**Product:** small two-legged humanoid coding robot

**Who and why**
- For children of eight and over, at home and in school coding clubs.
- They write block programs on a tablet and want to see them walk, wave and look round.

**What it must do**
- Take programs over Bluetooth. Light its eyes, speak and listen.
- Walk forward on a flat table in steps of at least 15 mm.
- Turn its head 50° each way, and raise each arm 120° forward from hanging.
- Hold 20 g in each hand at arm's length.
- Run 45 minutes on a charge at 5 W average, from a 7.4 V supply.

**Size**
- At most 340 mm high, and 280 mm wide with the arms lowered.
- At most 700 g.

**Connections**
- Charge from a USB-C cable or a 5 V supply with a 5.5 × 2.1 mm barrel plug.
- A second USB-C port for accessories.
- An expansion header that pupils reach without tools.

**Safety and use**
- Indoors, dry, on tables and floors.
- One button stops every drive.
- A child will hold or force a moving limb; the drives must survive it.
- No wire may show.
- The battery cover opens only with a tool (a coin counts), and its fastener stays attached, as IEC 62115 asks.

**Business**
- 20,000 robots a year.
- Factory cost of USD 110 or less.
- We are a toy maker with our own plastics moulding shop. Our mould tools take at most two side slides. Assembly is by hand, at benches, with screwdrivers.

The designer's answer:

**1. What the limits mean in newtons**

I plan for about 600 g, or 5.9 N. Three cases size the drives:
- **Arm held level.** 20 g at the straight fingertips is 0.2 N × 145 mm = 0.029 N m. The arm itself, estimated at 50 g with its centre 65 mm out, adds 0.032. The shoulder needs about 0.06 N m.
- **One leg carrying everything** for part of a step.
- **A limb held by a child**, which stalls its servo.

One torque class covers these, but for a knee just over rated: bought 7.4 V servos, 0.07 N m rated and 0.2 stalled, with metal gears and an overload clutch. A 23 × 12 × 24 mm size fits neck and shoulders. A 20 × 8 × 17 mm size fits the slimmer places.

**2. Thirteen motors, and friction for the rest**

Neck, shoulders, elbows, hips, knees, ankle pitches and ankle rolls are driven. Driving the waist, the sideways arm spread and the wrists too would take five more servos, and the cost aim rules them out. Those joints are set by hand and held by squeezed O-rings: 2 mm cord pressed to 1.55 mm at waist and shoulders. The finger hinges have small O-rings too.

**3. Shifting the weight without a hip roll**

A walker must move its weight sideways. A roll servo in each hip is the usual answer, but two hip servos back to back already take 34.4 mm of a 42.2 mm pelvis. Instead each leg is toed out by 25°, so folding a knee also moves the foot sideways.

A plain knee at the shin's servo would move the ankle only 2 × 33.4 × sin 18.5° = 21 mm over its 37° of travel. I use two pivots joined by a 23.7 mm link, with a rod behind. Thigh, link, shin and rod form a four-bar, and the ankle travels about 45 mm, or 45 × sin 25° = 19 mm sideways.

The price is torque. At the 21° fold used in a step, with the thigh upright, the body would move about 31 mm per radian of servo: 5.9 N × 0.031 m = 0.18 N m, next to stall. So the hip swings the thigh 15° forward as the knee folds. That cuts the lever to about 12.4 mm and the torque to 0.073 N m, just over rated.

The other leg axes:
- **Hip:** a free leg of about 0.9 N, with its centre 70 mm below the axis, needs 0.03 N m when swung 30°. A ring of the pelvis lies in each stem's groove and keeps the side moment off the servo shaft.
- **Ankle roll:** the most it can see before the foot tips over the edge of its pad is 5.9 N × 20.9 mm = 0.12 N m.
- **Ankle pitch:** it stalls with the weight 34 mm ahead of the ankle, 10 mm short of the toe.

Knee links and ankle drums take the servos' flats while working hard, so they are glass-filled nylon. The knee yoke is only 9 mm wide and carries its pin in cheeks about 2.5 mm thick, so yoke and rod are die-cast zinc. A 1.2 mm steel plate stiffens each sole and keeps weight low.

**4. An elbow too slim for its motor**

The elbow is 21.2 mm wide with a 7.4 mm tongue in the middle. That leaves under 7 mm a side, and the servo is 8 mm thick. So the servo lies in the forearm, 15.2 mm below the axis, and drives through two 19-tooth gears of module 0.8. The pinion is nylon; its mate on the tongue is acetal. Forearm and load need about 0.035 N m; the pair gives 0.065 rated.

The shoulder servos lie in the torso. Each turns a split nylon ball whose journal runs in a collar. A rib of the torso in the journal's groove takes any pull on the arm.

**5. A head that turns but cannot be pulled off**

The head rests on an acetal ring. Friction is about 1.6 N × 13 mm × 0.25 = 0.005 N m, so the neck servo has ample torque. Hanging the head on the servo's screw would be simpler, but a child lifts the robot by its head. Two bayonet lugs take that pull. A stop screw then halts the head past ±60° and short of the quarter turn that frees the lugs.

The main board and its radio sit in the plastic head, behind a latched hatch. The expansion header belongs on that board, but isn't in the model yet. Speakers sit in the ear pods. The microphone sits in a sealed cup in the chin.

**6. Power**

A two-cell 0.6 Ah pack holds 7.4 × 0.6 = 4.4 Wh and lies low in the torso. With all servos stalled, 10 × 0.6 + 3 × 0.5 = 7.5 A flows; with the logic supply it is 8.4 A. The pack gives 9 A, three plus contacts carry 10.5 A, and the fuse is 10 A. Each servo also has its own resettable fuse. The chest button latches; released, it cuts the servo switch and the logic supply.

**7. Shells that open front and rear**

At this volume and cost aim, moulded ABS beats printed nylon, which needs no tools but costs too much apiece. A left and right split would put a seam through the face. So head, torso, pelvis and limbs part into front and rear halves. Ribs, posts and screw wells then all draw in one direction. Collars with grooves are trapped as the halves close; two slides form each groove, the most our tools take. Walls are 1.8 mm on the trunk and 1.5 mm on the limbs.

**8. Wires inside the joints**

Leads run through the neck, shoulder journals, waist, hip balls, knee links and ankle drums. Each is laid into an open half or passes with its plug on. A 5.4 × 3.1 mm slot in the hip ball passes a leg's three plugs one after another.

**Making**
- Shells, covers, collars, cuffs, frames, elbow yokes, soles, and the ear, neck, waist and latch parts: moulded ABS.
- Shoulder and hip balls, fingers, pinions, antennas: moulded nylon.
- Knee links and ankle drums: moulded glass-filled nylon.
- Elbow gears and thrust rings: moulded acetal.
- Face window and eye lenses: moulded polycarbonate.
- Knee yokes and rods: die-cast zinc, nickel-plated.
- Pins and door screw: cold-headed steel. Latch spring: coiled spring steel.
- Sole plates: stamped galvanised steel. Sole pads: die-cut rubber. Knee caps and ankle covers: moulded rubber.
- Four circuit boards.
- Bought: servos, pack, contacts, speakers, microphone, sockets, switch, hinges, O-rings, screws, a washer and a threaded insert.

**Assembly and service**
1. Build each foot round its ankle drum, then the knee, shin and thigh.
2. Close the pelvis round both hips and the waist.
3. Put servos and power board in the torso frame, and add the finished arms.
4. Build the head round the neck.
5. Lay port board, frame, head and pelvis in the rear torso shell, plug in, and close the front with four screws.
6. Insert the pack, shut its door, and store each joint's zero.

The pack changes with a flat screwdriver; the 1.2 mm slot is too narrow for most coins. A servo means opening the shells round it.

**Check against the brief**
- Height and width: met, 300 mm to the antenna tips and 245 mm over the hands with the elbows bent. With straight arms at their lowest and the hands turned sideways it is about 261 mm.
- Mass: about 600 g by estimate; to be weighed.
- Head and arm travel: met, ±60° and 135°.
- 20 g a hand: shoulder and elbow are within rated torque, the shoulder by only 0.01 N m; the friction joints are to be tested.
- Run time: met on a new pack, 4.4 Wh ÷ 5 W = 53 minutes. It falls short once the pack has lost about 15% of its capacity. Whether an aged pack must still last is to be asked of the buyer; that would need a larger one.
- Steps: about 22 mm planned; to be tested. This is the weakest point. The knee works just above its rated torque, so it needs a stronger servo or a shallower fold, and the robot cannot stand still on one foot; each foot leaves the floor for about a quarter of a second.
- Held limbs: clutches and current limits are there; to be tested. Unpowered servos go slack, so it may fold when switched off. The torque that their gears hold must be worked out; if it is too small, the knees need stops to stand on.
- Charging and accessory ports: met, but two USB-C plugs go in together only if their bodies are under 12.3 mm wide. A standard body may have 12.35 mm, so the sockets must move apart.
- Stop button: met; it opens the one switch that feeds all thirteen servos.
- Expansion header: open. The hatch needs no tools, but the header must still be drawn in the 9.9 mm between board and hatch.
- No wire may show: missed with an arm set straight out sideways, when its lead crosses the open slot in the shoulder ball. Before release the slot must end sooner, so that the arm stops before the lead comes into view; that angle is still to be worked out, and it costs most of the sideways reach, which the brief doesn't ask for. The model still has the longer slot.
- Battery door: met, with a slotted screw captive in the door.
- Bluetooth, eyes, speech and hearing: provided; range and sound to be tested.
- Assembly with screwdrivers: missed. Pins are pressed, the door insert is set hot, sockets, switch and battery contacts are soldered, and window, latch knob, ear caps and sole pads are glued. The benches need tools for these, or the joints must change.
- Cost: not costed, so USD 110 isn't shown; parts, moulds and labour must be added up. Thirteen servos of two types, hand-set joints, moulded shells, and upper arm and shin shells that fit both sides serve it.

design.py (build123d, millimetres) builds the pieces and their assembly, and ends with product, the parts list, where each made piece names the folder of its shop programs. Its other words: bodies: what moves as one, the first standing still; joins: how the copies of a body hold; joints: a tree, each at 0 in the pose drawn; stops: copies that meet at the end of a range; loops: pins that close a linkage; couples: gears, screws, belts and cables; followers: pushed along until they touch; springs: their two ends; cables: drawn only; order: each copy with the way it comes from, and how far; show: about six seconds of the product at work; yearly: how many are made in a year; spec: the ratings, loads, sizes and flows of such a product; drives: what moves each axis; tools: tool points with their payload; balances: it walks, flies, swims or balances. Part 1 of 4:

FILE: design.py
"""A small humanoid coding robot. It faces +y; its right hand is at +x."""
import math
from functools import cache

from build123d import *


# ---------------------------------------------------------------- moulding and fastening: walls, ribs
WALL, LIMB_WALL = 1.8, 1.5
SKIN_DRAFT, WELL_DRAFT, DRAFT = 1.5, 0.8, 0.6  # outer faces; screw wells; ribs, posts and cores
LINE_W, LINE_DEPTH = 0.7, 0.55  # panel lines
LIP_H = 0.9
SCREW, SMALL_SCREW, WAIST_SCREW = 2.0, 1.4, 2.9  # thread-forming
PILOT, FILLED_PILOT = 0.79, 0.85  # their pilot holes, as a share of the diameter; the second in glass-filled nylon
FLOOR = 1.4  # under a screw's head
TIGHT, GLUE_GAP, RUN = 0.04, 0.1, 0.2  # interference of push fits; play of glued pegs; play of journals
FILLED_TIGHT = 0.02  # interference of a push fit in glass-filled nylon
GROOVE_W, GROOVE_RIB = 1.8, 1.2  # a collar's groove, and the shell rib that lies in it
BRAKE_RING, BRAKE_GAP = (7, 2), 1.55  # friction O-rings of waist and shoulders: bore and cord; height as fitted
PLUG_SEAT, PLUG_SQUEEZE = 4.35, 0.3  # rubber caps in the mouths of screw wells
POCKET, CRUSH_D = 0.15, 0.8  # play round a servo's case, and the crush ribs that take it up
BOARD_T = 1.2

# ---------------------------------------------------------------- bought servos
MICRO_L, MICRO_W, MICRO_H, MICRO_AXIS, MICRO_CAP, MICRO_CAP_D = 23, 12, 24, 6, 4, 11.6
MICRO_TAB, MICRO_HOLES = (8, 10), (-8.5, 19.5)  # tab faces below the cap's top; holes 28 apart
HORN_L, HORN_W, HORN_HUB, HORN_Z, SPLINE_TOP = 12, 4.6, 7.4, (2, 4), 1
SLIM_L, SLIM_W, SLIM_H, SLIM_AXIS, SLIM_CAP, SLIM_CAP_D = 20, 8, 17, 4, 2, 7.6
HUB_D, HUB_FLATS, HUB_TOP = 5.5, 4, 3.2

# ---------------------------------------------------------------- head: X right, Y up from the ear axis, Z to the rear
HEAD_Z, HEAD_DEPTH = 246, 42.5
HEAD_OUTLINE = [(0, 49.6), (18, 48.7), (33, 46.5), (43.5, 43.5), (49.5, 38.2), (53, 31), (54.6, 21), (55, 0), (54.6, -20), (53.3, -29.5),
                (50, -36.4), (43.5, -40.3), (31, -42.5), (16, -43.3), (0, -43.5)]
HEAD_ROUNDS = ((17, 3.8), (17, 3.2), (18, 2.0))  # (width, fullness) of the edge at the sides, top and bottom
HATCH_W, HATCH_H, HATCH_R, HATCH_T, HATCH_GAP, LEDGE = 64, 45, 4.5, 1.6, 0.4, 1.6
HINGE_X, HINGE_Z, HINGE_PITCH, HINGE_L, HINGE_D, HINGE_REACH, HINGE_SEAT = -32.2, 42.9, 24, 7.5, 3.2, 4.8, 36.4
HATCH_OPEN = 110
LATCH_X, LATCH_Y, LATCH_TRAVEL, LATCH_W, LATCH_FOOT, LATCH_SEAT, LATCH_BACK = 27, 0.5, 4.5, 4.6, -9, -19, 37.5
BOLT_W, BOLT_REACH, BOLT_BITE = 3.4, 4.9, 2.2  # the latch's bolt, and how much of its width lies under the ledge
BOLT_NOSE, BOLT_LEAD = 4, 35  # its lead-in: depth, and angle to the way that the hatch shuts
LATCH_SPRING = dict(wire=0.25, outer=3.0, active_coils=9, free_length=14, fitted_length=LATCH_FOOT - LATCH_SEAT)
CROWN_W, CROWN_Y, CROWN_SINK, CROWN_SCREWS, CROWN_SEAT = 36, 35.8, 1.1, [(-12, 38.4), (12, 38.4)], 41.95
FACE_W, FACE_H, FACE_R, FACE_Y, FACE_SINK = 90, 58, 13, 1.5, 1.4
HEAD_SCREWS, HEAD_MEET, HEAD_WELL = [(x, FACE_Y + y) for x in (-39, 39) for y in (-32, 32)], 20, 4.6  # at the face's corners
MIC_AT, MIC_BOOT, MIC_SEAT, MIC_SLOT = (0, -30.6), (8, 3.5), -31, (5, 1.6)  # in the chin
EYE_X, EYE_Y, EYE_W, EYE_H = 18, 3, 17, 23
LIGHT_BOARD, LIGHT_HOLES, LIGHT_Z = (58, 20), [(0, EYE_Y - 6), (0, EYE_Y + 6)], -34.5
MAIN_BOARD, MAIN_HOLES, MAIN_Z = (42, 60), [(x, y) for x in (-17, 17) for y in (-26.6, 26.6)], 31

# ---------------------------------------------------------------- ears: Z outward from the head's side, Y up
EAR_X, EAR_BASE_D, EAR_RING_D, EAR_CAP_D, EAR_NECK_D, EAR_FLATS = 55.05, 52, 49, 33.4, 25, 23.4
EAR_BASE_T, EAR_RING_TOP, EAR_CAP_TOP, EAR_WALL, EAR_GRIP = 1.6, 9.8, 16, 1.3, 2.4
EAR_SCREWS, EAR_PEGS, EAR_PEG_D = [(-12.6, 0), (12.6, 0)], [(-8, -9.5), (8, -9.5)], 2.2
EAR_SLOTS, EAR_SLOT_PITCH, EAR_SLOT = 4, 3.5, (5.2, 1.6)
SPEAKER_D, SPEAKER_H = 20, 4
ANTENNA_Z, ANTENNA_TOP, ANTENNA_ROD, ANTENNA_BALL, ANTENNA_SLEEVE = 11.4, 54, 2.3, 5.5, 3

# ---------------------------------------------------------------- neck: Z up from the top of the torso
NECK_Z, COLLAR_D, COLLAR_STEP_D, NECK_D, NECK_JOURNAL, NECK_FLANGE_D = 188.5, 50.6, 36, 29, 24.7, 48.6
COLLAR_GROOVE, TUBE_GROOVE = (46.6, -5.2), (45, 21)  # diameter and height
NECK_STEP, THRUST_T, NECK_DECK, NECK_TURN = 7.1, 0.9, 12, 60
BAYONET_R, BAYONET_Z, BAYONET_HALF, NECK_STOP = 13.2, 12.6, 14, (0, 9.4)  # two lugs that keep the head on, and the stop screw

# ---------------------------------------------------------------- torso: X right, Y up, Z to the rear
TORSO_Z, TORSO_DEPTH = 160, 32.5
TORSO_OUTLINE = [(0, 28.3), (14, 28.3), (27, 28.2), (35, 27.6), (39.8, 25.4), (42.2, 20.5), (43.9, 11), (45.3, 2), (46, -5), (45.1, -12.5),
                 (42.3, -19), (37.3, -23.7), (28, -26.7), (14, -28.1), (0, -28.4)]
TORSO_ROUNDS = ((18, 3.2), (11, 4.6), (11, 3.8))
TORSO_SCREWS = [(s * x, y) for s in (-1, 1) for x, y in ((32, 20.6), (35.4, -16.8))]  # from the front
PANEL, PANEL_Y = (54.4, 34.4), -1.5
PORT_Y, PORT_RECESS, PORT_SINK = 8.7, (52, 11.5), 1.5
USB_X, USB_SHELL, JACK_X, JACK_D, PORT_H = (-18.8, -6.5), (8.94, 3.16), 5, 6.5, 10.5  # USB Type-C receptacle; jack for a 5.5 x 2.1 x 9.5 plug
GRILLE_X, GRILLE_PITCH, GRILLE_D = 17.7, 2.9, 1.7
DOOR_W, DOOR_H, DOOR_Y, DOOR_T, DOOR_SCREW_X, DOOR_HEAD_D, DOOR_SINK = 45, 16.4, -8.5, 1.6, 17.5, 8.5, 1.2
BATTERY, BATTERY_X, BATTERY_END = (31, 12.4, 46), -5, -17.5
FRAME_Z = (6.1, 7.6)
PORT_BOARD, PORT_BOARD_Y, PORT_HOLES = (52, 19), 10.2, [(-22.5, 16.4), (22.5, 16.4)]
PORT_BOARD_Z = TORSO_DEPTH - PORT_SINK - 0.1 - PORT_H
POWER_BOARD, POWER_BOARD_Y, POWER_HOLES, POWER_Z = (57, 36.5), 1.25, [(-19, 16.2), (19, 16.2), (18, -12.5)], -22
BUTTON_AT, BUTTON_D, BUTTON_TRAVEL, SWITCH_CASE = (0, 3), 7, 1.5, (5.8, 5.4)
CONTACTS_AT, CONTACT_PITCH, CONTACTS = (-10, -6.5), 2.54, 7  # off the pack's middle, so that a pack turned round meets none
CONTACT_FREE, CONTACT_STROKE = 5.7, 1.4

# ---------------------------------------------------------------- plugs on the boards
PLUG_H, NOTCH, NOTCH_W = 1.5, 5.5, 32.4  # a lead above its board; how far a board's edge is set back for leads that turn at once, and how wide
SERVO_PLUGS = {"elbow": 15, "shoulder": 8.1, "knee": 1.2, "ankle pitch": -5.7, "ankle roll": -12.6}  # y on both sides of the power board
TOP_PLUGS, HIP_PLUG = {"head link": 9.3, "neck": -1, "port link": -10.3}, (11.6, -14.6)  # x in its notch; on both sides of its lower edge
PORT_PLUG, LIGHT_PLUG_X = (0, 16.4), -8.5
MAIN_PLUGS = {"link": -15, "microphone": -5.1, "light": 1.8, "left speaker": 8.8, "right speaker": 14.8}  # y on the left edge

# ---------------------------------------------------------------- waist: Z up from the turning face; pelvis: Y up from the hip axis
WAIST_Z, WAIST_D, WAIST_TOP_D, WAIST_GROOVE, WAIST_TURN = 128.1, 37, 54, (49, 10.4), 30
WAIST_POST_H, WAIST_NECK_D, WAIST_FLATS, WAIST_PIVOT_D = 4.9, 24, 22.4, 6.2
HIP_X, HIP_Z, HIP_BALL_R, HIP_STEM_D, HIP_SERVO_X, HIP_SWING = 28.8, 109.7, 9.6, 16, 17.2, 30
HIP_GROOVE, HIP_RING = (13, 17.2, 18.8), 18.6  # a thrust groove in each stem (diameter, from x, to x), and the pelvis ring that lies in it
PELVIS_OUTLINE = [(0, 13.4), (8, 13.4), (15, 13.4), (19.2, 12.7), (21.1, 10), (21.1, 6), (19.9, 0.5), (18.4, -5), (16.6, -9.6), (13.5, -13),
                  (8, -15.4), (0, -16.5)]
PELVIS_DEPTH, PELVIS_ROUNDS = {1: 21, -1: 24}, ((7, 4.2), (6, 6), (9, 3))
PELVIS_SCREWS, PELVIS_TOP_SCREW, PELVIS_MEET = [(-6, -8.6), (6, -8.6)], (0, 6.9), 6

# ---------------------------------------------------------------- arms: X outward on the right arm, Y up the limb, Z to the rear
SHOULDER_X, SHOULDER_Z, SHOULDER_TILT, BALL_R, BALL_SEAM = 55, 172.5, 8, 9.6, 25.5
SWING, SPREAD, ELBOW, WRIST = {1: -36, -1: -34}, {1: 36, -1: 33.5}, {1: 62, -1: 54}, 16
SWING_RANGE, SPREAD_RANGE, ELBOW_RANGE, WRIST_TURN = (-45, 135), (25, 90), (0, 90), 90
JOURNAL_D, JOURNAL_GROOVE, JOURNAL_RIB, JOURNAL_END = 14, (10.6, -16.2), 1.7, -22.5  # along the swing axis, from the ball's centre
SHOULDER_COLLAR_D, SHOULDER_COLLAR, SHOULDER_SPIGOT_D, SHOULDER_FLATS = 28.6, (-11, -6.4), 18, 16.6
SHOULDER_SERVO = JOURNAL_END - HORN_Z[0]
TONGUE_T, TONGUE_W, TONGUE_R, PIVOT_D = 6.4, 10, 5.6, 4.6
ARM_L, ARM_SCREWS = 43.6, [(-3.7, -23), (3.7, -23)]
ARM_ROWS = [(-38.6, -6.4, 6.4, 6.1, 6.1), (-22, -6.3, 6.3, 6, 6), (-8.4, -6.1, 6.1, 5.9, 5.9)]  # y, x0, x1, rear, front
ELBOW_R, ELBOW_TONGUE, ELBOW_DISC = 10.2, 7.4, (3.95, 10.6)
MODULE, TEETH, BACKLASH, GEAR_FACE = 0.8, 19, 0.14, (4.2, 7.2)
GEAR_CENTRES = MODULE * TEETH
DECK, DECK_Y, YOKE_SCREWS = (23.4, 23), (-10.4, -9), [(-6.8, -29), (6.8, -29)]
POD_Y, POD_D, POD_TOP = -31.4, 18.6, 24.2
FOREARM_X, FOREARM_END = 2.5, -50
FOREARM_ROWS = [(FOREARM_END, -15, 20, 16.6, 16.6), (-48, -16.2, 21.2, 17.7, 17.7), (-42, -17.2, 22.2, 18.6, 18.6), (-31, -17.8, 22.6, 19, 19),
                (-20, -17.2, 21.2, 18.2, 18.2), (-13, -15.8, 19.2, 16.6, 16.6), (-10, -14.4, 17.6, 14.8, 14.8), (-8.6, -12.9, 16.2, 13.2, 13.2)]
GUARD, GUARD_R = (11.4, 15.8), 10
FOREARM_SCREWS = {1: (FOREARM_X, -44.4), -1: (-10.5, -32)}  # by the half that holds the head
CRADLE, CRADLE_X, CRADLE_D, CRADLE_TIP = (0.8, 18), 4, POD_D + 0.4, 5.8  # a rib of each forearm half round the pod's inner end
WRIST_X, CUFF_T, CUFF_D, WRIST_PEG_D, WRIST_NECK_D, CUFF_PEGS = 4.5, 2.6, (36, 34.2), 9, 6.4, (-11, 14)
WRIST_RING, WRIST_GAP = (WRIST_PEG_D, 1.5), 1.17  # friction O-ring
PALM_L = 22
PALM_ROWS = [(-PALM_L, -12.4, 12.4, 9.4, 5.5), (-18, -12.8, 12.8, 10.3, 5.7), (-11, -12.6, 12.6, 10.4, 5.8), (-4, -11.4, 11.4, 9.6, 5.7),
             (-0.15, -10, 10, 8.4, 5.5)]
PALM_SCREW, PALM_DOWELS, THUMB_AT, FINGER_PITCH = (0, -13.4), [(-7.4, -13.4), (7.4, -13.4)], (6, -6), 8
FINGER_W, FINGER_R, FINGER_LINK, FINGER_TIP, FINGER_TONGUE, FINGER_EYE_R = 7.2, 3.6, 9.6, 13.3, 3, 2.3
ROOT_L, ROOT_HEAD, ROOT_OUT, FINGER_BEND = 5.5, (1.7, 6.4), 3.9, 90
FINGER_PIN_D, FINGER_PIN_L, FINGER_PIN_HEAD = 1.5, 7, (2.8, 0.6)
FINGER_NECK, FINGER_RING, FINGER_GLAND = 4.8, (1.25, 1), (3, 1.4)  # a friction O-ring in each eye
CURL = {"index": (22, 68), "middle": (16, 62), "little": (11, 56), "thumb": (2, 72)}

# ---------------------------------------------------------------- legs: (forward, up) in the leg's toed-out plane
LEG_X, TOE_OUT = 37.2, 25
KNEE_TOP, KNEE_LOW, ANKLE, ROD_TOP, ROD_LOW = (0, 78.1), (6, 55.2), (3, 21.9), (-8, 79.3), (-8, 57.2)
KNEE_RANGE = (-10, 27)  # at the servo; the upper pivot folds 18 to -51 with it, and the shin 8 to -24 against the thigh
ANKLE_PITCH, ANKLE_ROLL, ROLL_Z = 20, 15, 7  # each way
THIGH_ROWS = [(3.4, -9.6, 8.2, 8.8, 8.8), (8, -12, 8.2, 10.2, 10.2), (15, -14.2, 7.2, 11.2, 11.2), (23, -15.2, 5.2, 11.4, 11.4),
              (30, -15.8, 3, 11.3, 11.3), (35.5, -15.4, 1, 9.8, 9.8), (38.8, -13.6, -1.8, 6.6, 6.6)]
THIGH_SCREW, THIGH_TOP_SCREW, THIGH_DOWEL, THIGH_BULKHEADS = (0, 11), (0, 17.4), (-7.7, 10), ((13.6, 15.4), (19.4, 21.2))
TANG, TANG_X, TANG_LEDGE = (9, 5), -7.5, 1.3  # the hip ball's blade in the thigh
KNEE_R, KNEE_HALF, KNEE_EYE_D, KNEE_JOURNAL, KNEE_CAP_D, HUB_JOURNAL = 7.3, 9.6, 6.5, 6.35, 6.8, 8
FORK_W, ROD_W, ROD_PIN_D, ROD_PIN_HEAD, UPPER_PIN_L, LOWER_PIN_L = 9, 3.4, 2, (3.6, 0.9), 8.5, 13
NECK_T, TAIL_T, TAIL_W, SPIGOT_D = 5.2, 3.4, 4.2, 4.1  # the knee yoke inside the thigh
STEM_W, STEM_HALF, STEM_SEAM, KNEE_SERVO_Z, PITCH_SERVO_Z = 9, 5.5, 9.6, 8.2, 8.7
SIDE_PLATE, KNEE_DISC, SHIN_TOP, SHIN_CAP = (10.4, 11.8), 15.4, 43.3, 9.5
SHIN_FRAME_SCREWS, SHIN_SCREWS, SHIN_MEET = [(-7.2, 11.7), (9.8, 23.9)], [(-12.2, 18), (12.2, 18)], -8
SHIN_ROWS = [(2, -15.7, 15.7, 13.8, 19.6), (9, -16, 16, 13.6, 21), (20, -15.9, 15.9, 12.9, 21.4), (31, -15.1, 15.1, 12.3, 20.2),
             (40, -14.3, 14.3, 12, 17.4), (43.8, -13.4, 13.4, 11.6, 14.8)]
BARREL_R, BARREL_END, ANKLE_COVER_D = 11.4, 18, 16.6
DRUM_R, DRUM_HALF, DRUM_RIBS, DRUM_RIB_PITCH = 10.5, 8.5, 5, 19
ANKLE_RING, DRUM_HUB_END = (20.4, 16.6, 1.8), 13.5  # thrust ring: outside, bore, thickness
IDLER_D, IDLER, ROLL_SERVO_Y = 5, (-14.8, -12.2), 7.7
SOLE_OUTLINE = [(0, 44), (10, 42), (18.5, 35), (22.7, 23), (22.8, 8), (21.5, -6), (19.4, -16.6), (15.4, -23.2), (8.6, -25.8), (0, -26.2)]  # toe
SOLE_H, SOLE_RIM, PAD_T, FOOT_TOP, FOOT_ROUNDS = 5, 2, 1, 16.2, ((13, 1.9), (20, 2.1), (12, 2.0))
FOOT_SEAT, PLATE_T, PLATE_HOLE_D, FOOT_SCREWS = 4, 1.2, 2.4, [(s * x, y) for s in (-1, 1) for x, y in ((8.4, -15.6), (8.4, 30.6))]

# ================================================================ shapes that the pieces share
CUT, KEEP = Mode.SUBTRACT, Mode.INTERSECT
UPRIGHT, SIDEWAYS = Plane.XZ.location, Plane.YZ.location  # Y up, with Z to the rear or Z to the right
BOTH = (1, -1)


def sin(a):
    return math.sin(math.radians(a))


def cos(a):
    return math.cos(math.radians(a))


def tan(a):
    return math.tan(math.radians(a))


def polar(r, a):
    return r * cos(a), r * sin(a)


def lean(low, high):
    """Length of the line between two leg pivots, and how far it leans back."""
    return math.dist(low, high), math.degrees(math.atan2(low[0] - high[0], high[1] - low[1]))


LINK_L, LINK_LEAN = lean(KNEE_LOW, KNEE_TOP)
SHIN_L, SHIN_LEAN = lean(ANKLE, KNEE_LOW)
ROD_L, ROD_LEAN = lean(ROD_LOW, ROD_TOP)
SHIN_LUG = polar(lean(ANKLE, ROD_LOW)[0], 90 + lean(ANKLE, ROD_LOW)[1] - SHIN_LEAN)
THIGH_HIP = ((HIP_X - LEG_X) / cos(TOE_OUT), HIP_Z - KNEE_TOP[1])
LEG_Y = (HIP_X - LEG_X) * tan(TOE_OUT)


def outline(*corners):
    """A face in XY through corners (x, y) or (x, y, radius)."""
    face = Face(Wire.make_polygon([c[:2] for c in corners]))
    for x, y, r in (c for c in corners if len(c) > 2):
        face = face.fillet_2d(r, [face.vertices().sort_by_distance((x, y, 0))[0]])
    return face if face.normal_at().Z > 0 else -face


def plate(w, h, r=0.0, at=(0, 0)):
    """A rectangle with round corners."""
    r = min(r, min(w, h) / 2 - 0.02)
    return outline(*((at[0] + x * w / 2, at[1] + y * h / 2, r)[: 3 if r > 0 else 2] for x, y in ((-1, -1), (1, -1), (1, 1), (-1, 1))))


def disc(d, at=(0, 0)):
    return Face(Wire.make_circle(d / 2, Plane((*at, 0))))


def flatted(d, across):
    """A circle with flats at +y and -y."""
    return (disc(d) & plate(d + 2, across)).faces()[0]


def sector(r0, r1, a0, a1):
    arcs = [Edge.make_three_point_arc(*(polar(r, a) for a in (a0, (a0 + a1) / 2, a1))) for r in (r0, r1)]
    face = Face(Wire([*arcs, *(Edge.make_line(polar(r0, a), polar(r1, a)) for a in (a0, a1))]))
    return face if face.normal_at().Z > 0 else -face


def grown(face, by):
    face = Face(face.outer_wire().offset_2d(by, kind=Kind.INTERSECTION))
    return face if face.normal_at().Z > 0 else -face


def prism(face, z0, z1, draft=0.0):
    """The face at z0, drawn out to z1: slimmer there by the draft, or wider if that is negative."""
    if draft < 0:
        return prism(grown(face, abs(z1 - z0) * tan(-draft)), z1, z0, -draft)
    up = Vector(0, 0, abs(z1 - z0))
    solid = Solid.extrude_taper(face, up, draft) if draft else Solid.extrude(face, up)
    return Pos(0, 0, z0) * (solid if z1 > z0 else solid.mirror(Plane.XY))


def rib(x0, x1, y0, y1, z0, z1, draft=-DRAFT):
    """A block with these sides at z0; by default it thickens toward its root at z1."""
    return prism(plate(abs(x1 - x0), abs(y1 - y0), at=((x0 + x1) / 2, (y0 + y1) / 2)), z0, z1, draft)


def block(x0, x1, y0, y1, z0, z1):
    return rib(x0, x1, y0, y1, z0, z1, 0)


def peg(d, z0, z1, at=(0, 0), draft=DRAFT):
    """A round of diameter d at z0, drafted like a prism."""
    h, base = abs(z1 - z0), Plane((*at, z0), x_dir=(1, 0, 0), z_dir=(0, 0, z1 - z0))
    return Solid.make_cone(d / 2, d / 2 - h * tan(draft), h, base) if draft else Solid.make_cylinder(d / 2, h, base)


def rod(d, z0, z1, at=(0, 0)):
    return peg(d, z0, z1, at, 0)


def dowel_peg(hole, root, tip, at, play=GLUE_GAP):
    """A locating peg for that hole, with a lead-in."""
    neck = tip + math.copysign(0.4, root - tip)
    return rod(hole - play, root, neck, at) + peg(hole - play, neck, tip, at, 35)


def turned(*profile):
    """A profile of (r, z) or (r, z, radius), revolved about Z."""
    return Solid.revolve(Plane.XZ * outline(*profile), 360, Axis.Z)


def lying(axis, *profile):
    """A profile of (along, r), revolved about X or Y in the parting plane. Its end faces and shoulders lean for draft."""
    p = [list(c) for c in profile]
    way = math.copysign(1, sum(a[0] * b[1] - a[1] * b[0] for a, b in zip(profile, profile[1:] + profile[:1])))
    for k, (a, b) in enumerate(zip(profile, profile[1:] + profile[:1])):
        if a[0] == b[0]:
            p[(k + (b[1] > a[1])) % len(p)][0] -= way * (b[1] - a[1]) * tan(2)
    for k in reversed(range(len(p))):  # a small flat in the middle of each end
        a, b = p[k], p[(k + 1) % len(p)]
        if (a[1] == 0) != (b[1] == 0):
            p.insert(k + 1, [(a if a[1] == 0 else b)[0], 0.4])
    solid = Solid.revolve(outline(*p), 360, Axis.X)
    return solid if axis == "X" else solid.rotate(Axis.Z, 90)


def bore(axis, d, a0, a1, at=0.0):
    """A plain round along X or Y in the parting plane, moved sideways by at."""
    return (Pos(0, at) if axis == "X" else Pos(at, 0)) * lying(axis, (a0, 0), (a1, 0), (a1, d / 2), (a0, d / 2))


def flat_bore(axis, d, across, a0, a1):
    """The same with flats toward the front and the rear, which clock a collar."""
    return bore(axis, d, a0, a1) & block(-99, 99, -99, 99, -across / 2, across / 2)


def side_view(face, half):
    """A face drawn in (z, y), as thick as twice half along X."""
    return Rot(0, -90, 0) * prism(face, -half, half)


def half_space(side):
    return block(-120, 120, -120, 120, 0, side * 120)


def post(at, tip, root, d=SCREW):
    """The boss that a screw cuts its thread in."""
    return peg(2.1 * d + 0.1, tip, root, at, -DRAFT)


def pilot(at, mouth, end, d=SCREW, share=PILOT):
    return peg(share * d, mouth, end, at)


def well(at, tip, root, d=SCREW, wide=0.0):
    """The hollow post that a screw's head lies in."""
    return peg((wide or 1.9 * d + 0.3) + 2.1, tip, root, at, -WELL_DRAFT)


def well_bore(at, tip, out, d=SCREW, wide=0.0):
    seat = tip + math.copysign(FLOOR, out - tip)
    return peg(wide or 1.9 * d + 0.3, seat, out, at, -WELL_DRAFT) + rod(d + 0.3, tip, out, at)


def register(at, tip, way, d=SCREW):
    """A collar on a well's tip, which centres the other shell's post."""
    return peg(1.9 * d + 2.4, tip, tip + way, at, WELL_DRAFT) - peg(2.1 * d + 0.22, tip, tip + way, at, -8)


def crush_ribs(half, places, root, tip):
    """On both walls of a pocket for a case that is twice half wide along Y. They bite it at the root, and lead it in at the tip."""
    return [peg(CRUSH_D, root, tip, (x, s * (half + CRUSH_D / 2 - 0.03))) for x in places for s in BOTH]


def ring_of(half, left=0.0, top=0.0, bottom=0.0, z=0.0):
    """The closed curve through a half outline and its mirror image, drawn in by so much at the sides, top and bottom."""
    w, y1, y0 = max(x for x, _ in half), half[0][1], half[-1][1]
    points = half + [(-x, y) for x, y in half[-2:0:-1]]
    spots = [(x * (1 - left / w), y0 + bottom + (y - y0) * (1 - (top + bottom) / (y1 - y0)), z) for x, y in points[::-1]]
    runs = [math.dist(a, b) for a, b in zip(points[::-1], points[-2::-1] + points[-1:])]
    return Wire([Edge.make_spline(spots, periodic=True, parameters=[sum(runs[:k]) for k in range(len(runs) + 1)])])


def inset_face(half, by):
    return Face(ring_of(half, by, by, by))


def drawn_in(half, inset, z0, z1, lean_by=0.0):
    """The outline, inset at z0 and by so much more at z1."""
    return Solid.make_loft([ring_of(half, i, i, i, z) for i, z in ((inset, z0), (inset + lean_by, z1))], ruled=True)


def pillow(half, depth, rounds, side, inset):
    """A cushion that rises from its outline in z = 0 to a flat back. With an inset it is the room inside, and reaches past z = 0."""
    steps, deep = (0, 0.14, 0.28, 0.42, 0.56, 0.69, 0.8, 0.885, 0.945, 0.978, 0.993, 0.998), depth - inset
    rings = []
    for u in steps:
        z = deep * u / steps[-1] if u or not inset else -0.5
        ins = [inset + z * tan(SKIN_DRAFT) + (wide - inset) * (1 - (1 - u**n) ** (1 / n)) for wide, n in rounds]
        rings.append(ring_of(half, *ins, side * z))
    return Solid.make_loft(rings)


def lip(half, side):
    """The tongue on the rim of a front shell, or the rebate that takes it in a rear shell."""
    if side > 0:
        return prism(inset_face(half, 0.9), -0.2, LIP_H + 0.1) - prism(inset_face(half, WALL + 0.3), -1, 2)
    return drawn_in(half, 1.05, -0.2, LIP_H, 0.05) - drawn_in(half, WALL, -1, 2, -0.12)


def even(rows, count):
    """Rows at even steps on curves that pass through the given ones without overshooting."""
    steps = [math.hypot(b[0] - a[0], max(abs(v - u) for u, v in zip(a[1:], b[1:]))) for a, b in zip(rows, rows[1:])]
    rates = [[(v - u) / h for u, v in zip(a, b)] for a, b, h in zip(rows, rows[1:], steps)]
    slopes = [rates[0], *([2 * p * q / (p + q) if p * q > 0 else 0 for p, q in zip(a, b)] for a, b in zip(rates, rates[1:])), rates[-1]]
    for i in range(count):
        s, k = i * sum(steps) / (count - 1), 0
        while k < len(steps) - 1 and s > steps[k]:
            s, k = s - steps[k], k + 1
        t, h = s / steps[k], steps[k]
        yield [(1 + 2 * t) * (1 - t) ** 2 * a + t * (1 - t) ** 2 * h * p + t * t * (3 - 2 * t) * b + t * t * (t - 1) * h * q
               for a, b, p, q in zip(rows[k], rows[k + 1], slopes[k], slopes[k + 1])]


def limb(rows, n, side, inset, shut=(True, True)):
    """Half of a sculpted limb along Y, on that side of z = 0; n is how full its section is.
    With an inset it is the room inside, which runs out past an end that is not shut. Both ends lean for draft."""
    y0, y1, base, wires = rows[0][0], rows[-1][0], -0.3 * bool(inset), []
    new0, new1 = (y + way * (inset if closed else -bool(inset)) for y, way, closed in zip((y0, y1), BOTH, shut))
    for y, x0, x1, rear, front in even(rows, min(3 * len(rows) - 4, 18)):
        f, mid, a, b = (y - y0) / (y1 - y0), (x0 + x1) / 2, (x1 - x0) / 2 - inset, (rear if side > 0 else front) - inset - base
        y, tip = new0 + f * (new1 - new0), (1 - 2 * f) * tan(1)
        reach = [(cos(t), sin(t), (abs(cos(t)) ** n + abs(sin(t)) ** n) ** (-1 / n)) for t in range(0, 181, 15)]
        points = [Vector(mid + (a - b * s * r * tan(SKIN_DRAFT)) * c * r, y + tip * b * s * r, side * (base + b * s * r)) for c, s, r in reach]
        ways = [Vector(-b * tan(SKIN_DRAFT), way * tip * b, way * side * b) * math.radians(15) for way in BOTH]
        wires.append(Wire([Edge.make_spline(points, ways, parameters=list(range(13)), scale=False), Edge.make_line(points[-1], points[0])]))
    return Solid.make_loft(wires)


def shell(skin, side, wall, inside=()):
    """A half shell: the skin less its room, with the ribs and posts that stand in that room."""
    with BuildPart() as room:
        add(skin(side, wall))
        if inside:
            add(list(inside), mode=CUT)
    with BuildPart() as half:
        add(skin(side, 0))
        add(room.part, mode=CUT)
    return half.part


def sunk(face, skin, side, depth, start=2.0):
    """What lies within an outline and less than depth under the skin."""
    return prism(face, side * start, side * 60) - skin(side, depth)


def panel_line(face, skin, side, start=2.0):
    return sunk(grown(face, LINE_W / 2) - grown(face, -LINE_W / 2), skin, side, LINE_DEPTH, start)


def bevelled_line(face, top):
    """Where a panel line lies in a flat back at z = top, its walls open out."""
    flank = lambda s: Solid.make_loft([Pos(0, 0, z) * grown(face, s * half).outer_wire() for half, z in ((LINE_W / 2 - 0.2, top - LINE_DEPTH + 0.05),
            (LINE_W / 2 + 0.45, top + 0.15))], ruled=True)
    return flank(1) - flank(-1)


def other_hand(shape, plane=Plane.YZ):
    with BuildPart() as piece:
        add(shape)
        mirror(about=plane, mode=Mode.REPLACE)
    return piece.part


def collar_groove(d, z, reach):
    """A collar's groove for a shell rib, with flats at +y and -y, which clock it."""
    return turned((0, z - GROOVE_W / 2 + 0.1), (d / 2, z - GROOVE_W / 2), (reach, z - GROOVE_W / 2 - 0.25), (reach, z + GROOVE_W / 2 + 0.25),
                  (d / 2, z + GROOVE_W / 2), (0, z + GROOVE_W / 2 - 0.1)) - prism(flatted(d, d - 1.2), z - 3, z + 3)


def groove_rib(half_width, y, side):
    return rib(-half_width, half_width, y - GROOVE_RIB / 2, y + GROOVE_RIB / 2, 0, side * 36)


def groove_notch(d, y):
    return flat_bore("Y", d + 0.2, d - 1.05, y - 2, y + 2)


# ================================================================ head
NECK_Y = NECK_Z - HEAD_Z
HINGE_YS = (-HINGE_PITCH / 2, HINGE_PITCH / 2)
HATCH_IN = HEAD_DEPTH - HATCH_T
LEDGE_IN = HATCH_IN - 1.4


@cache
def head_skin(side, inset):
    return pillow(HEAD_OUTLINE, HEAD_DEPTH, HEAD_ROUNDS, side, inset)


def crown_face(more=0.0):
    low, high = CROWN_W / 2 - 1.6 + more, CROWN_W / 2 + 1.4 + more
    return outline((-low, CROWN_Y - more, 4 + more), (low, CROWN_Y - more, 4 + more), (high, 56), (-high, 56))


def face_outline(more=0.0):
    return plate(FACE_W + 2 * more, FACE_H + 2 * more, FACE_R + more, (0, FACE_Y))


def eye_face(x, more=0.0):
    return plate(EYE_W + 2 * more, EYE_H + 2 * more, 7.5 + more, (x, EYE_Y))


def head_ribs(side):
    """What both head shells have inside: the floor of the crown's seat and the rib that holds the neck."""
    return [prism(crown_face(2), side * 46, -side, DRAFT) - head_skin(side, WALL + CROWN_SINK), groove_rib(27.5, NECK_Y + TUBE_GROOVE[1], side),
            *(post(at, side * (CROWN_SEAT - 6), side * 45, SMALL_SCREW) for at in CROWN_SCREWS)]


def head_lip(side):
    half = CROWN_W / 2 + 0.9 - side * 0.1
    return lip(HEAD_OUTLINE, side) - block(-half, half, 40, 60, -5, 5)


def head_notches():
    groove_y = NECK_Y + TUBE_GROOVE[1]
    return [bore("Y", NECK_FLANGE_D + 0.3, groove_y - 0.3, -50) - block(-30, 30, groove_y - 0.9, 0, -30, 30), groove_notch(TUBE_GROOVE[0], groove_y),
            *(flat_bore("X", EAR_NECK_D + 0.2, EAR_FLATS + 0.15, s * 50, s * 58) for s in BOTH)]


def crown_pilots(side):
    return [pilot(at, side * 43, side * (CROWN_SEAT - 7), SMALL_SCREW) for at in CROWN_SCREWS]


def head_rear_windows():
    opening_w, opening_h = HATCH_W + 2 * HATCH_GAP, HATCH_H + 2 * HATCH_GAP
    bolt_y = LATCH_Y - LATCH_TRAVEL
    return [prism(plate(opening_w, opening_h, HATCH_R + HATCH_GAP), HATCH_IN, 45),
            prism(plate(opening_w - 2 * LEDGE, opening_h - 2 * LEDGE, 2.4), LEDGE_IN, 45),
            block(29, opening_w / 2, bolt_y - 2.1, LATCH_Y + BOLT_W / 2 - BOLT_BITE, LEDGE_IN, 45),
            *(block(HINGE_X - HINGE_D / 2 - 0.3, -29, y - HINGE_L / 2 - 0.2, y + HINGE_L / 2 + 0.2, LEDGE_IN, 45) for y in HINGE_YS),
            *crown_pilots(1)]


def make_head_rear():
    hinge_screws = [(HINGE_X - HINGE_REACH, y) for y in HINGE_YS]
    inside = [*head_ribs(1), prism(plate(HATCH_W + 7.4, HATCH_H + 4.4, 6), LEDGE_IN, 45),
              *(post(at, HEAD_MEET, 45) for at in HEAD_SCREWS), *(post(at, MAIN_Z, 45) for at in MAIN_HOLES),
              *(post(at, HINGE_SEAT, 45, SMALL_SCREW) for at in hinge_screws)]
    with BuildPart() as piece:
        add(shell(head_skin, 1, WALL, inside))
        add(head_lip(1), mode=CUT)
        add(sunk(crown_face(0.15), head_skin, 1, CROWN_SINK, -0.3), mode=CUT)
        add([*head_notches(), *head_rear_windows()], mode=CUT)
        add([*(pilot(at, HEAD_MEET, HEAD_MEET + 9) for at in HEAD_SCREWS), *(pilot(at, MAIN_Z, HATCH_IN - 0.5) for at in MAIN_HOLES),
             *(pilot(at, HINGE_SEAT, HEAD_DEPTH - 1.1, SMALL_SCREW) for at in hinge_screws)], mode=CUT)
    return piece.part


def head_front_windows(more=0.0):
    return [*(well_bore(at, HEAD_MEET, -45, wide=HEAD_WELL + more) for at in HEAD_SCREWS), *crown_pilots(-1),
            prism(plate(*MIC_SLOT, 0.7, (0, MIC_AT[1] - 0.7)), MIC_SEAT - 4, -45, -DRAFT), *(prism(eye_face(s * EYE_X, -1), -HEAD_DEPTH + 3.4, -45) for s in BOTH),
            *(prism(eye_face(s * EYE_X, 1.3), -HEAD_DEPTH + FACE_SINK + 1, -45) for s in BOTH)]


def mic_cup():
    """It seals the microphone to its slot, away from the neck servo and the speakers' backs."""
    (d, high), (_, y) = MIC_BOOT, MIC_AT
    cup = peg(d + 2.2, MIC_SEAT + high, -45, MIC_AT, -DRAFT) + rib(-3.4, 3.4, NECK_Y + TUBE_GROOVE[1], y, MIC_SEAT + high - 0.5, -45)
    return cup - Pos(*MIC_AT) * turned((0, -46), (2.9, -46), (3.1, MIC_SEAT), (d / 2 - 0.1, MIC_SEAT), (d / 2 - 0.05, MIC_SEAT + high - 0.4),
                                       (d / 2 + 0.2, MIC_SEAT + high), (0, MIC_SEAT + high))


def make_head_front():
    inside = [*head_ribs(-1), mic_cup(), prism(face_outline(2.2), -20, -50) - head_skin(-1, 3.4), *(post(at, LIGHT_Z, -45) for at in LIGHT_HOLES),
              *(well(at, HEAD_MEET, -45, wide=HEAD_WELL) for at in HEAD_SCREWS)]
    with BuildPart() as piece:
        add(shell(head_skin, -1, WALL, inside))
        add([well(at, HEAD_MEET, 0, wide=HEAD_WELL) for at in HEAD_SCREWS])
        add(head_lip(-1))
        add(sunk(crown_face(0.15), head_skin, -1, CROWN_SINK, -0.3), mode=CUT)
        add(sunk(face_outline(0.15), head_skin, -1, FACE_SINK), mode=CUT)
        add([*head_notches(), *head_front_windows()], mode=CUT)
        add([pilot(at, LIGHT_Z, -HEAD_DEPTH + 2.5) for at in LIGHT_HOLES], mode=CUT)
    return piece.part


def crown_holes(side):
    return [rod(3, side * CROWN_SEAT, side * 50, at) + rod(1.6, side * 36, side * 50, at) for at in CROWN_SCREWS]


def make_crown_plate():
    with BuildPart() as piece:
        add(head_skin(1, -0.3))
        add(prism(crown_face(), 0, 50), mode=KEEP)
        add(head_skin(1, CROWN_SINK - 0.03), mode=CUT)
        add(crown_holes(1), mode=CUT)
        mirror(about=Plane.XY)
    return piece.part


def make_face_window():
    with BuildPart() as piece:
        add(head_skin(-1, -0.2))
        add(prism(face_outline(), -5, -50), mode=KEEP)
        add(head_skin(-1, FACE_SINK - 0.03), mode=CUT)
        add([prism(eye_face(s * EYE_X, 0.1), -38, -45) for s in BOTH], mode=CUT)
    return piece.part


def make_eye_lens():
    with BuildPart() as piece:
        with BuildSketch():
            RectangleRounded(EYE_W + 2.3, EYE_H + 2.3, 8.6)
        extrude(amount=1)
        with BuildSketch(Plane.XY.offset(1)):
            RectangleRounded(EYE_W, EYE_H, 7.5)
        extrude(amount=2.1)
        fillet(piece.faces().sort_by(Axis.Z)[-1].edges(), 0.5)
        with BuildSketch():
            RectangleRounded(EYE_W - 2.6, EYE_H - 2.6, 6.2)
        extrude(amount=1.6, mode=CUT)
    return piece.part


def make_hatch():
    slot_y = LATCH_Y - LATCH_TRAVEL / 2
    with BuildPart() as piece:
        with BuildSketch(Plane.XY.offset(HATCH_IN)):
            RectangleRounded(HATCH_W, HATCH_H, HATCH_R)
        extrude(amount=HATCH_T)
        fillet(piece.faces().sort_by(Axis.Z)[-1].edges(), 0.4)
        add([post((HINGE_X + HINGE_REACH, y), HINGE_SEAT, HATCH_IN, SMALL_SCREW) for y in HINGE_YS])
        add([pilot((HINGE_X + HINGE_REACH, y), HINGE_SEAT, HEAD_DEPTH - 1.1, SMALL_SCREW) for y in HINGE_YS], mode=CUT)
        add([block(-34, HINGE_X + HINGE_D / 2 + 0.2, y - HINGE_L / 2 - 0.2, y + HINGE_L / 2 + 0.2, 40, 44) for y in HINGE_YS], mode=CUT)
        # the slider's guides, and the pocket that its spring sits in
        add([block(LATCH_X + s * (LATCH_W / 2 + 0.12), LATCH_X + s * (LATCH_W / 2 + 1.1), LATCH_SEAT, 6, HATCH_IN, LEDGE_IN + 0.1) for s in BOTH])
        add(rib(LATCH_X - 2.9, LATCH_X + 2.9, LATCH_SEAT - 1.2, LATCH_SEAT + 3, LATCH_BACK - 0.4, HATCH_IN))
        add(rib(LATCH_X - 1.7, LATCH_X + 1.7, LATCH_SEAT, LATCH_SEAT + 4, LATCH_BACK - 0.4, HATCH_IN, DRAFT), mode=CUT)
        with BuildSketch(Plane.XY.offset(HEAD_DEPTH)):
            with Locations((LATCH_X, -0.6)):
                SlotOverall(18, 6, rotation=90)
        extrude(amount=-0.5, taper=30, mode=CUT)
        with BuildSketch(Plane.XY.offset(HEAD_DEPTH)):
            with Locations((LATCH_X, slot_y - 1)):
                SlotCenterToCenter(LATCH_TRAVEL + 2, 3.8, rotation=90)
        extrude(amount=-HATCH_T, mode=CUT)
        arrow = [(0.25, -3.5), (0.25, 2.4), (1.1, 1.5), (1.4, 1.9), (0, 3.5), (-1.4, 1.9), (-1.1, 1.5), (-0.25, 2.4), (-0.25, -3.5)]
        add(Pos(LATCH_X - 6, LATCH_Y) * prism(outline(*arrow), HEAD_DEPTH - 0.25, 44), mode=CUT)
    return piece.part


LATCH_SPRING_Z = LATCH_BACK + 1.7


def make_latch_slider():
    """X and Y from the knob, Z from the spring's axis."""
    top, back = HATCH_IN - 0.05 - LATCH_SPRING_Z, LATCH_BACK - LATCH_SPRING_Z
    foot, half = LATCH_FOOT - LATCH_Y, BOLT_W / 2
    nose = outline((0, -half), (0, half), (-BOLT_NOSE, half - BOLT_NOSE * tan(BOLT_LEAD)), (-BOLT_NOSE, BOLT_NOSE * tan(DRAFT) - half))
    with BuildPart() as piece:
        add(block(-LATCH_W / 2, LATCH_W / 2, foot, 3.5, back, top))
        add(block(0, BOLT_REACH, -half, half, 0, LEDGE_IN - 0.1 - LATCH_SPRING_Z))  # bolt
        add(side_view(nose, BOLT_REACH + 1) & rib(2, BOLT_REACH, -BOLT_W, BOLT_W, 0, -BOLT_NOSE, 4))  # its nose tapers, to swing clear of the opening's edge
        add(prism(plate(3.6, 5.7, 1.8, (0, -1)), top, HEAD_DEPTH - 0.45 - LATCH_SPRING_Z))
        add(lying("Y", (foot + 1, 0), (foot - 4.5, 0), (foot - 4.5, 0.8), (foot - 4, 1.15), (foot + 1, 1.15)))  # spring guide
        add(rod(1.8, 0, 5), mode=CUT)
        add(peg(1.6, back, 0), mode=CUT)
    return piece.part


def make_latch_knob():
    with BuildPart() as piece:
        add(turned((0, -2.6), (0.65, -2.6), (0.9 - GLUE_GAP / 2, -2.2), (0.9 - GLUE_GAP / 2, 0), (2.45, 0), (2.35, 2.4, 0.6), (1, 2.4), (0.7, 1.6), (0, 1.6)))
    return piece.part


# ---------------------------------------------------------------- ears
def ear_groove():
    return turned((0, -EAR_GRIP), (12, -EAR_GRIP), (27, -EAR_GRIP - 0.4), (27, 0.4), (12, 0), (0, 0)) - Rot(0, 0, 90) * prism(flatted(EAR_NECK_D, EAR_FLATS),
            -5, 5)


def make_ear_base():
    r, floor, deck = EAR_BASE_D / 2, -EAR_GRIP - EAR_WALL, EAR_RING_TOP - EAR_WALL
    with BuildPart() as piece:
        add(turned((2.5, floor), (15, floor), (15, 0), (r, 0), (r, EAR_BASE_T, 0.5), (22.7, EAR_BASE_T), (22.4, EAR_BASE_T + 0.7), (21.4, EAR_BASE_T + 0.7),
                   (21.4, EAR_BASE_T), (SPEAKER_D / 2 + 0.2, EAR_BASE_T), (SPEAKER_D / 2 + 0.1, -EAR_GRIP), (2.5, -EAR_GRIP)))
        add(ear_groove(), mode=CUT)
        add([post(at, deck, 1, SMALL_SCREW) for at in EAR_SCREWS])
        add([pilot(at, deck, 2, SMALL_SCREW) for at in EAR_SCREWS], mode=CUT)
    return piece.part


def ear_cone(inset):
    r, top = EAR_RING_D / 2 - inset * 1.1, EAR_RING_TOP - inset
    return turned((0, EAR_BASE_T), (r, EAR_BASE_T), (r - 1.2, 5, 14), (r - 3.9 + inset * 0.5, top, 1.8 - inset), (0, top))


def ear_slots(s):
    return [Pos(0, (k - (EAR_SLOTS - 1) / 2) * EAR_SLOT_PITCH, 5.4) * Rot(0, s * 90, 0) * prism(plate(*EAR_SLOT, 0.8), 17.5, 30) for k in range(EAR_SLOTS)]


def make_ear_ring():
    deck = EAR_RING_TOP - EAR_WALL
    with BuildPart() as piece:
        add(ear_cone(0))
        add(ear_cone(EAR_WALL), mode=CUT)
        add([slot - rod(38.6, deck - 1.2, 12) for s in BOTH for slot in ear_slots(s)], mode=CUT)
        add([peg(2, SPEAKER_H - EAR_GRIP, deck, polar(9, a), -1) for a in (30, 150, 270)])  # these hold the speaker down
        with Locations(Plane.XY.offset(EAR_RING_TOP)):
            Hole(6, EAR_WALL)
            with Locations(*EAR_SCREWS):
                Hole(0.85, EAR_WALL)
            with Locations(*EAR_PEGS):
                Hole(EAR_PEG_D / 2, EAR_WALL)
    return piece.part


def ear_cap_dome(inset):
    r, top = EAR_CAP_D / 2 - inset, EAR_CAP_TOP - inset
    return turned((0, EAR_RING_TOP), (r, EAR_RING_TOP), (r - 0.9, top - 0.6, 3.4 - inset), (7, top), (0, top))


def antenna_notch():
    return prism(plate(ANTENNA_SLEEVE + 0.15, 5, at=(0, 16.4)), EAR_RING_TOP, ANTENNA_Z) + Pos(0, 0, ANTENNA_Z) * bore("Y", ANTENNA_SLEEVE + 0.15, 13.9, 18.9)


def make_ear_cap():
    with BuildPart() as piece:
        add(ear_cap_dome(0))
        add(ear_cap_dome(EAR_WALL), mode=CUT)
        add([peg(2.8, EAR_RING_TOP, EAR_CAP_TOP - 1, at, -1) + dowel_peg(EAR_PEG_D, EAR_RING_TOP, EAR_RING_TOP - 2, at) for at in EAR_PEGS])
        add(rib(-3, 3, 10.6, 11.7, EAR_RING_TOP + 0.1, EAR_CAP_TOP - 1))  # behind the antenna's root
        add(rib(-0.6, 0.6, 11, 14.5, ANTENNA_Z + ANTENNA_SLEEVE / 2 + 0.1, EAR_CAP_TOP - 1.4))
        add(antenna_notch(), mode=CUT)
    return piece.part

def make_antenna():
    with BuildPart() as piece:
        ball_y = ANTENNA_TOP - ANTENNA_BALL / 2
        add(lying("Y", (13, 0), (ball_y, 0), (ball_y, ANTENNA_ROD / 2 - 0.1), (21.6, ANTENNA_ROD / 2), (21.2, ANTENNA_SLEEVE / 2), (13, ANTENNA_SLEEVE / 2)))
        with Locations((0, ball_y)):
            Sphere(ANTENNA_BALL / 2)
        add(block(-2.8, 2.8, 11.85, 14.2, -ANTENNA_SLEEVE / 2 - 0.05, ANTENNA_SLEEVE / 2 + 0.05))  # root
    return piece.part


# ---------------------------------------------------------------- neck
def horn_face(play=0.0):
    return (plate(HORN_L + 2 * play, HORN_W + 2 * play, 1.5) + disc(HORN_HUB + 2 * play)).faces()[0]


NECK_STOP_Z = NECK_DECK + 3


def arc_slot(r0, r1, middle, half, z0, z1):
    """A slot round the neck's axis that widens toward z1."""
    more = abs(z1 - z0) * tan(DRAFT)
    return Rot(0, 0, middle - half) * Solid.revolve(Plane.XZ * outline((r0, z0), (r1, z0), (r1 + more, z1), (r0 - more, z1)), 2 * half, Axis.Z)


def bayonet_windows():
    """Under the collar's lugs, where the core reaches up to form them."""
    return [arc_slot(NECK_JOURNAL / 2 - 0.1, BAYONET_R + 0.4, a, BAYONET_HALF + 0.5, BAYONET_Z, 3) for a in (90, 270)]


def bayonet_gaps(z0, z1):
    """The lugs pass here while the head is turned a quarter turn."""
    return [arc_slot(11, BAYONET_R + 0.1, a, BAYONET_HALF + 1.5, z1, z0) for a in (0, 180)]


def make_neck_collar():
    r, step, journal, z = COLLAR_D / 2, COLLAR_STEP_D / 2, NECK_JOURNAL / 2, COLLAR_GROOVE[1]
    top, low = NECK_DECK + 2.2, z - 2.2
    with BuildPart() as piece:
        add(turned((1.15, NECK_DECK - FLOOR), (journal - 2, NECK_DECK - FLOOR), (journal - 1.85, NECK_STEP - 2.4, 1), (step - 2.2, NECK_STEP - 2.4),
                   (step - 1.6, 1.1),
                   (21.2, 1.1), (21.4, low), (r - 0.3, low), (r, z), (r - 0.1, 0.2), (r - 1.3, 2.6, 0.9), (step, 2.6), (step - 0.6, NECK_STEP, 1.4),
                   (journal, NECK_STEP),
                   (journal - 0.08, top - 0.5), (journal - 0.5, top), (journal - 1.6, top), (journal - 1.7, NECK_DECK), (1.15, NECK_DECK)))
        add([collar_groove(*COLLAR_GROOVE, 27), *bayonet_windows()], mode=CUT)
        add([prism(sector(journal - 1, BAYONET_R, a - BAYONET_HALF, a + BAYONET_HALF), BAYONET_Z, top) for a in (90, 270)])
        add([prism(horn_face(1.3), NECK_DECK, top), post(NECK_STOP, NECK_STOP_Z, NECK_DECK), rib(-1.2, 1.2, 4.2, 8, NECK_DECK, top, 0)])
        add([prism(horn_face(0.05), NECK_DECK, top), pilot(NECK_STOP, NECK_STOP_Z, NECK_DECK - FLOOR - 1)], mode=CUT)
        add(prism((disc(20.6) & plate(22, 8, at=(0, -9.2))).faces()[0], NECK_DECK - 2, NECK_DECK + 1), mode=CUT)  # the head link passes with its plug on
    return piece.part


def make_thrust_ring():
    with BuildPart() as piece:
        with BuildSketch():
            Circle(NECK_D / 2 - 0.05)
            Circle(NECK_JOURNAL / 2 + 0.1, mode=CUT)
        extrude(amount=THRUST_T)
        add(bayonet_gaps(-1, 2), mode=CUT)
    return piece.part


NECK_SERVO_Z = NECK_DECK + HORN_Z[1]


def bayonet_tracks():
    """Their floors are the ledges under the lugs; in the deck they are the slots for the stop screw and the head link."""
    half = NECK_TURN + BAYONET_HALF + 2
    return [arc_slot(5, r, a, half, z, NECK_DECK + 6) for a in (90, 270) for r, z in ((BAYONET_R + 0.15, BAYONET_Z - 0.2), (NECK_D / 2, NECK_DECK + 2.9))]


def make_neck_tube():
    r, flange, inner, z = NECK_D / 2, NECK_FLANGE_D / 2, NECK_JOURNAL / 2 + 0.1, TUBE_GROOVE[1]
    low, deck, top, seat = NECK_STEP + THRUST_T, NECK_DECK + 3.2, z + 2.2, NECK_SERVO_Z + MICRO_TAB[0]
    with BuildPart() as piece:
        add(turned((6.3, deck), (inner - 0.05, deck), (inner + 0.03, low + 0.4), (inner + 0.4, low), (r - 0.1, low, 0.4), (r, 13.2), (flange - 0.2, 15.2, 0.5),
                   (flange, z), (flange - 0.2, top),
                   (20.6, top), (20.4, 16.2), (r - 0.3, 14.9), (r - 0.4, deck + 1.5), (6.3, deck + 1.5)))
        add(collar_groove(*TUBE_GROOVE, 26), mode=CUT)
        add([*bayonet_tracks(), *bayonet_gaps(low - 1, NECK_DECK + 2.5)], mode=CUT)
        add([post((x, 0), seat, deck + 0.2) for x in MICRO_HOLES])
        add([pilot((x, 0), seat, seat - 6) for x in MICRO_HOLES], mode=CUT)
        add([Rot(0, 0, a) * Pos(19.3, 0, 14.2) * Rot(0, -11.8, 0) * prism(plate(5.6, 10, 2.8), 0.5, -2, -14) for a in (32, 148, 212, 328)], mode=CUT)
    return piece.part


# ================================================================ torso
COLLAR_Y, WAIST_Y = NECK_Z + COLLAR_GROOVE[1] - TORSO_Z, WAIST_Z - TORSO_Z
TORSO_IN, DOOR_IN = TORSO_DEPTH - WALL, TORSO_DEPTH - DOOR_T
DOOR_SEAT = DOOR_IN - DOOR_SINK
DOOR_SCREW = (DOOR_SCREW_X, DOOR_Y)
DOOR_SCREW_L, DOOR_WAIST, DOOR_HEAD_H, DOOR_SLOT = 9, (2.3, 5.6), 1.8, (1.2, 0.8)
INSERT_TOP = TORSO_DEPTH - DOOR_SINK - DOOR_WAIST[1]  # sunk, so that the thread is out of the insert before it meets the door's


@cache
def torso_skin(side, inset):
    return pillow(TORSO_OUTLINE, TORSO_DEPTH, TORSO_ROUNDS, side, inset)


def swing_axis(s):
    """In the torso: origin at the shoulder ball's centre, X along the swing axis toward the right."""
    return Pos(s * SHOULDER_X, SHOULDER_Z - TORSO_Z) * Rot(0, 0, s * SHOULDER_TILT)


def bay_face(more=0.0):
    return plate(BATTERY[0] + 0.5 + 2 * more, BATTERY[1] + 0.5 + 2 * more, 1.2 + more, (BATTERY_X, DOOR_Y))


def torso_ribs(side):
    """The ribs that hold the neck collar, the waist ring, the shoulder journals and, from behind, the servos' noses.
    Two gussets tie each journal's rib to the side wall, so that it bears a pull on the arm."""
    groove, nose, gusset = JOURNAL_GROOVE[1], SHOULDER_SERVO - 1.2, SHOULDER_SPIGOT_D / 2 + 0.3
    ribs = [(groove - JOURNAL_RIB / 2, groove + JOURNAL_RIB / 2, -gusset - GROOVE_RIB, gusset + GROOVE_RIB),
            *((groove, -6, w * gusset, w * (gusset + GROOVE_RIB)) for w in BOTH), (nose - GROOVE_RIB / 2, nose + GROOVE_RIB / 2, -7.4, 7.4)]
    across = [swing_axis(s) * rib(s * a0, s * a1, y0, y1, 0, side * 36) for s in BOTH for a0, a1, y0, y1 in ribs[: 3 + (side > 0)]]
    return [groove_rib(25.8, COLLAR_Y, side), groove_rib(29, WAIST_Y + WAIST_GROOVE[1], side), *across]


def torso_notches():
    rib_y = WAIST_Y + WAIST_GROOVE[1]
    waist = Pos(0, WAIST_Y) * lying("Y", (-1, 0), (9.6, 0), (9.6, WAIST_TOP_D / 2 + 0.2), (8, WAIST_TOP_D / 2 + 0.2), (-1, 22.8))
    arms = [swing_axis(s) * tool for s in BOTH for tool in (
        flat_bore("X", SHOULDER_SPIGOT_D + 0.15, SHOULDER_FLATS + 0.15, s * -14.2, s * -8),
        bore("X", JOURNAL_GROOVE[0] + 0.25, s * (JOURNAL_GROOVE[1] - 1.5), s * (JOURNAL_GROOVE[1] + 1.5)),
        bore("X", MICRO_CAP_D + 0.15, s * (SHOULDER_SERVO - 3), s * (SHOULDER_SERVO + 0.5)))]
    return [bore("Y", COLLAR_D + 0.3, COLLAR_Y + 0.3, 35) - block(-30, 30, 0, COLLAR_Y + 0.9, -30, 30), groove_notch(COLLAR_GROOVE[0], COLLAR_Y),
            waist, groove_notch(WAIST_GROOVE[0], rib_y), *arms]


def usb_face(more=0.0, at=(0, 0)):
    return plate(USB_SHELL[0] + 2 * more, USB_SHELL[1] + 2 * more, 1.3 + more, at)


def torso_rear_windows():
    port_in = TORSO_IN - PORT_SINK
    grille = [(GRILLE_X + (k - (n - 1) / 2) * GRILLE_PITCH, PORT_Y + row * GRILLE_PITCH) for row, n in ((-1, 4), (0, 5), (1, 4)) for k in range(n)]
    return [prism(plate(PORT_RECESS[0] + 0.4, PORT_RECESS[1] + 0.4, 2.8, (0, PORT_Y)), TORSO_DEPTH + 0.5, TORSO_DEPTH - PORT_SINK, 22),
            *(prism(usb_face(0.15, (x, PORT_Y)), port_in, 33) for x in USB_X), rod(JACK_D + 0.3, port_in, 33, (JACK_X, PORT_Y)),
            *(rod(GRILLE_D, port_in, 33, at) for at in grille),
            prism(plate(DOOR_W + 0.5, DOOR_H + 0.5, 2.2, (0, DOOR_Y)), DOOR_IN, 34),
            prism(bay_face(0.15), FRAME_Z[1], 34, -DRAFT),
            rib(-DOOR_W / 2 - 0.05, -20, DOOR_Y - 3.2, DOOR_Y + 3.2, FRAME_Z[1], 34),  # the door's hook
            rod(DOOR_HEAD_D + 1.9, DOOR_SEAT, 34, DOOR_SCREW), peg(4.4, INSERT_TOP, DOOR_SEAT, DOOR_SCREW, -DRAFT), peg(4, INSERT_TOP, INSERT_TOP - 5, DOOR_SCREW),
            block(-2.3, 2.3, DOOR_Y - DOOR_H / 2 - 2, DOOR_Y, TORSO_DEPTH - 0.9, 34)]  # nail notch
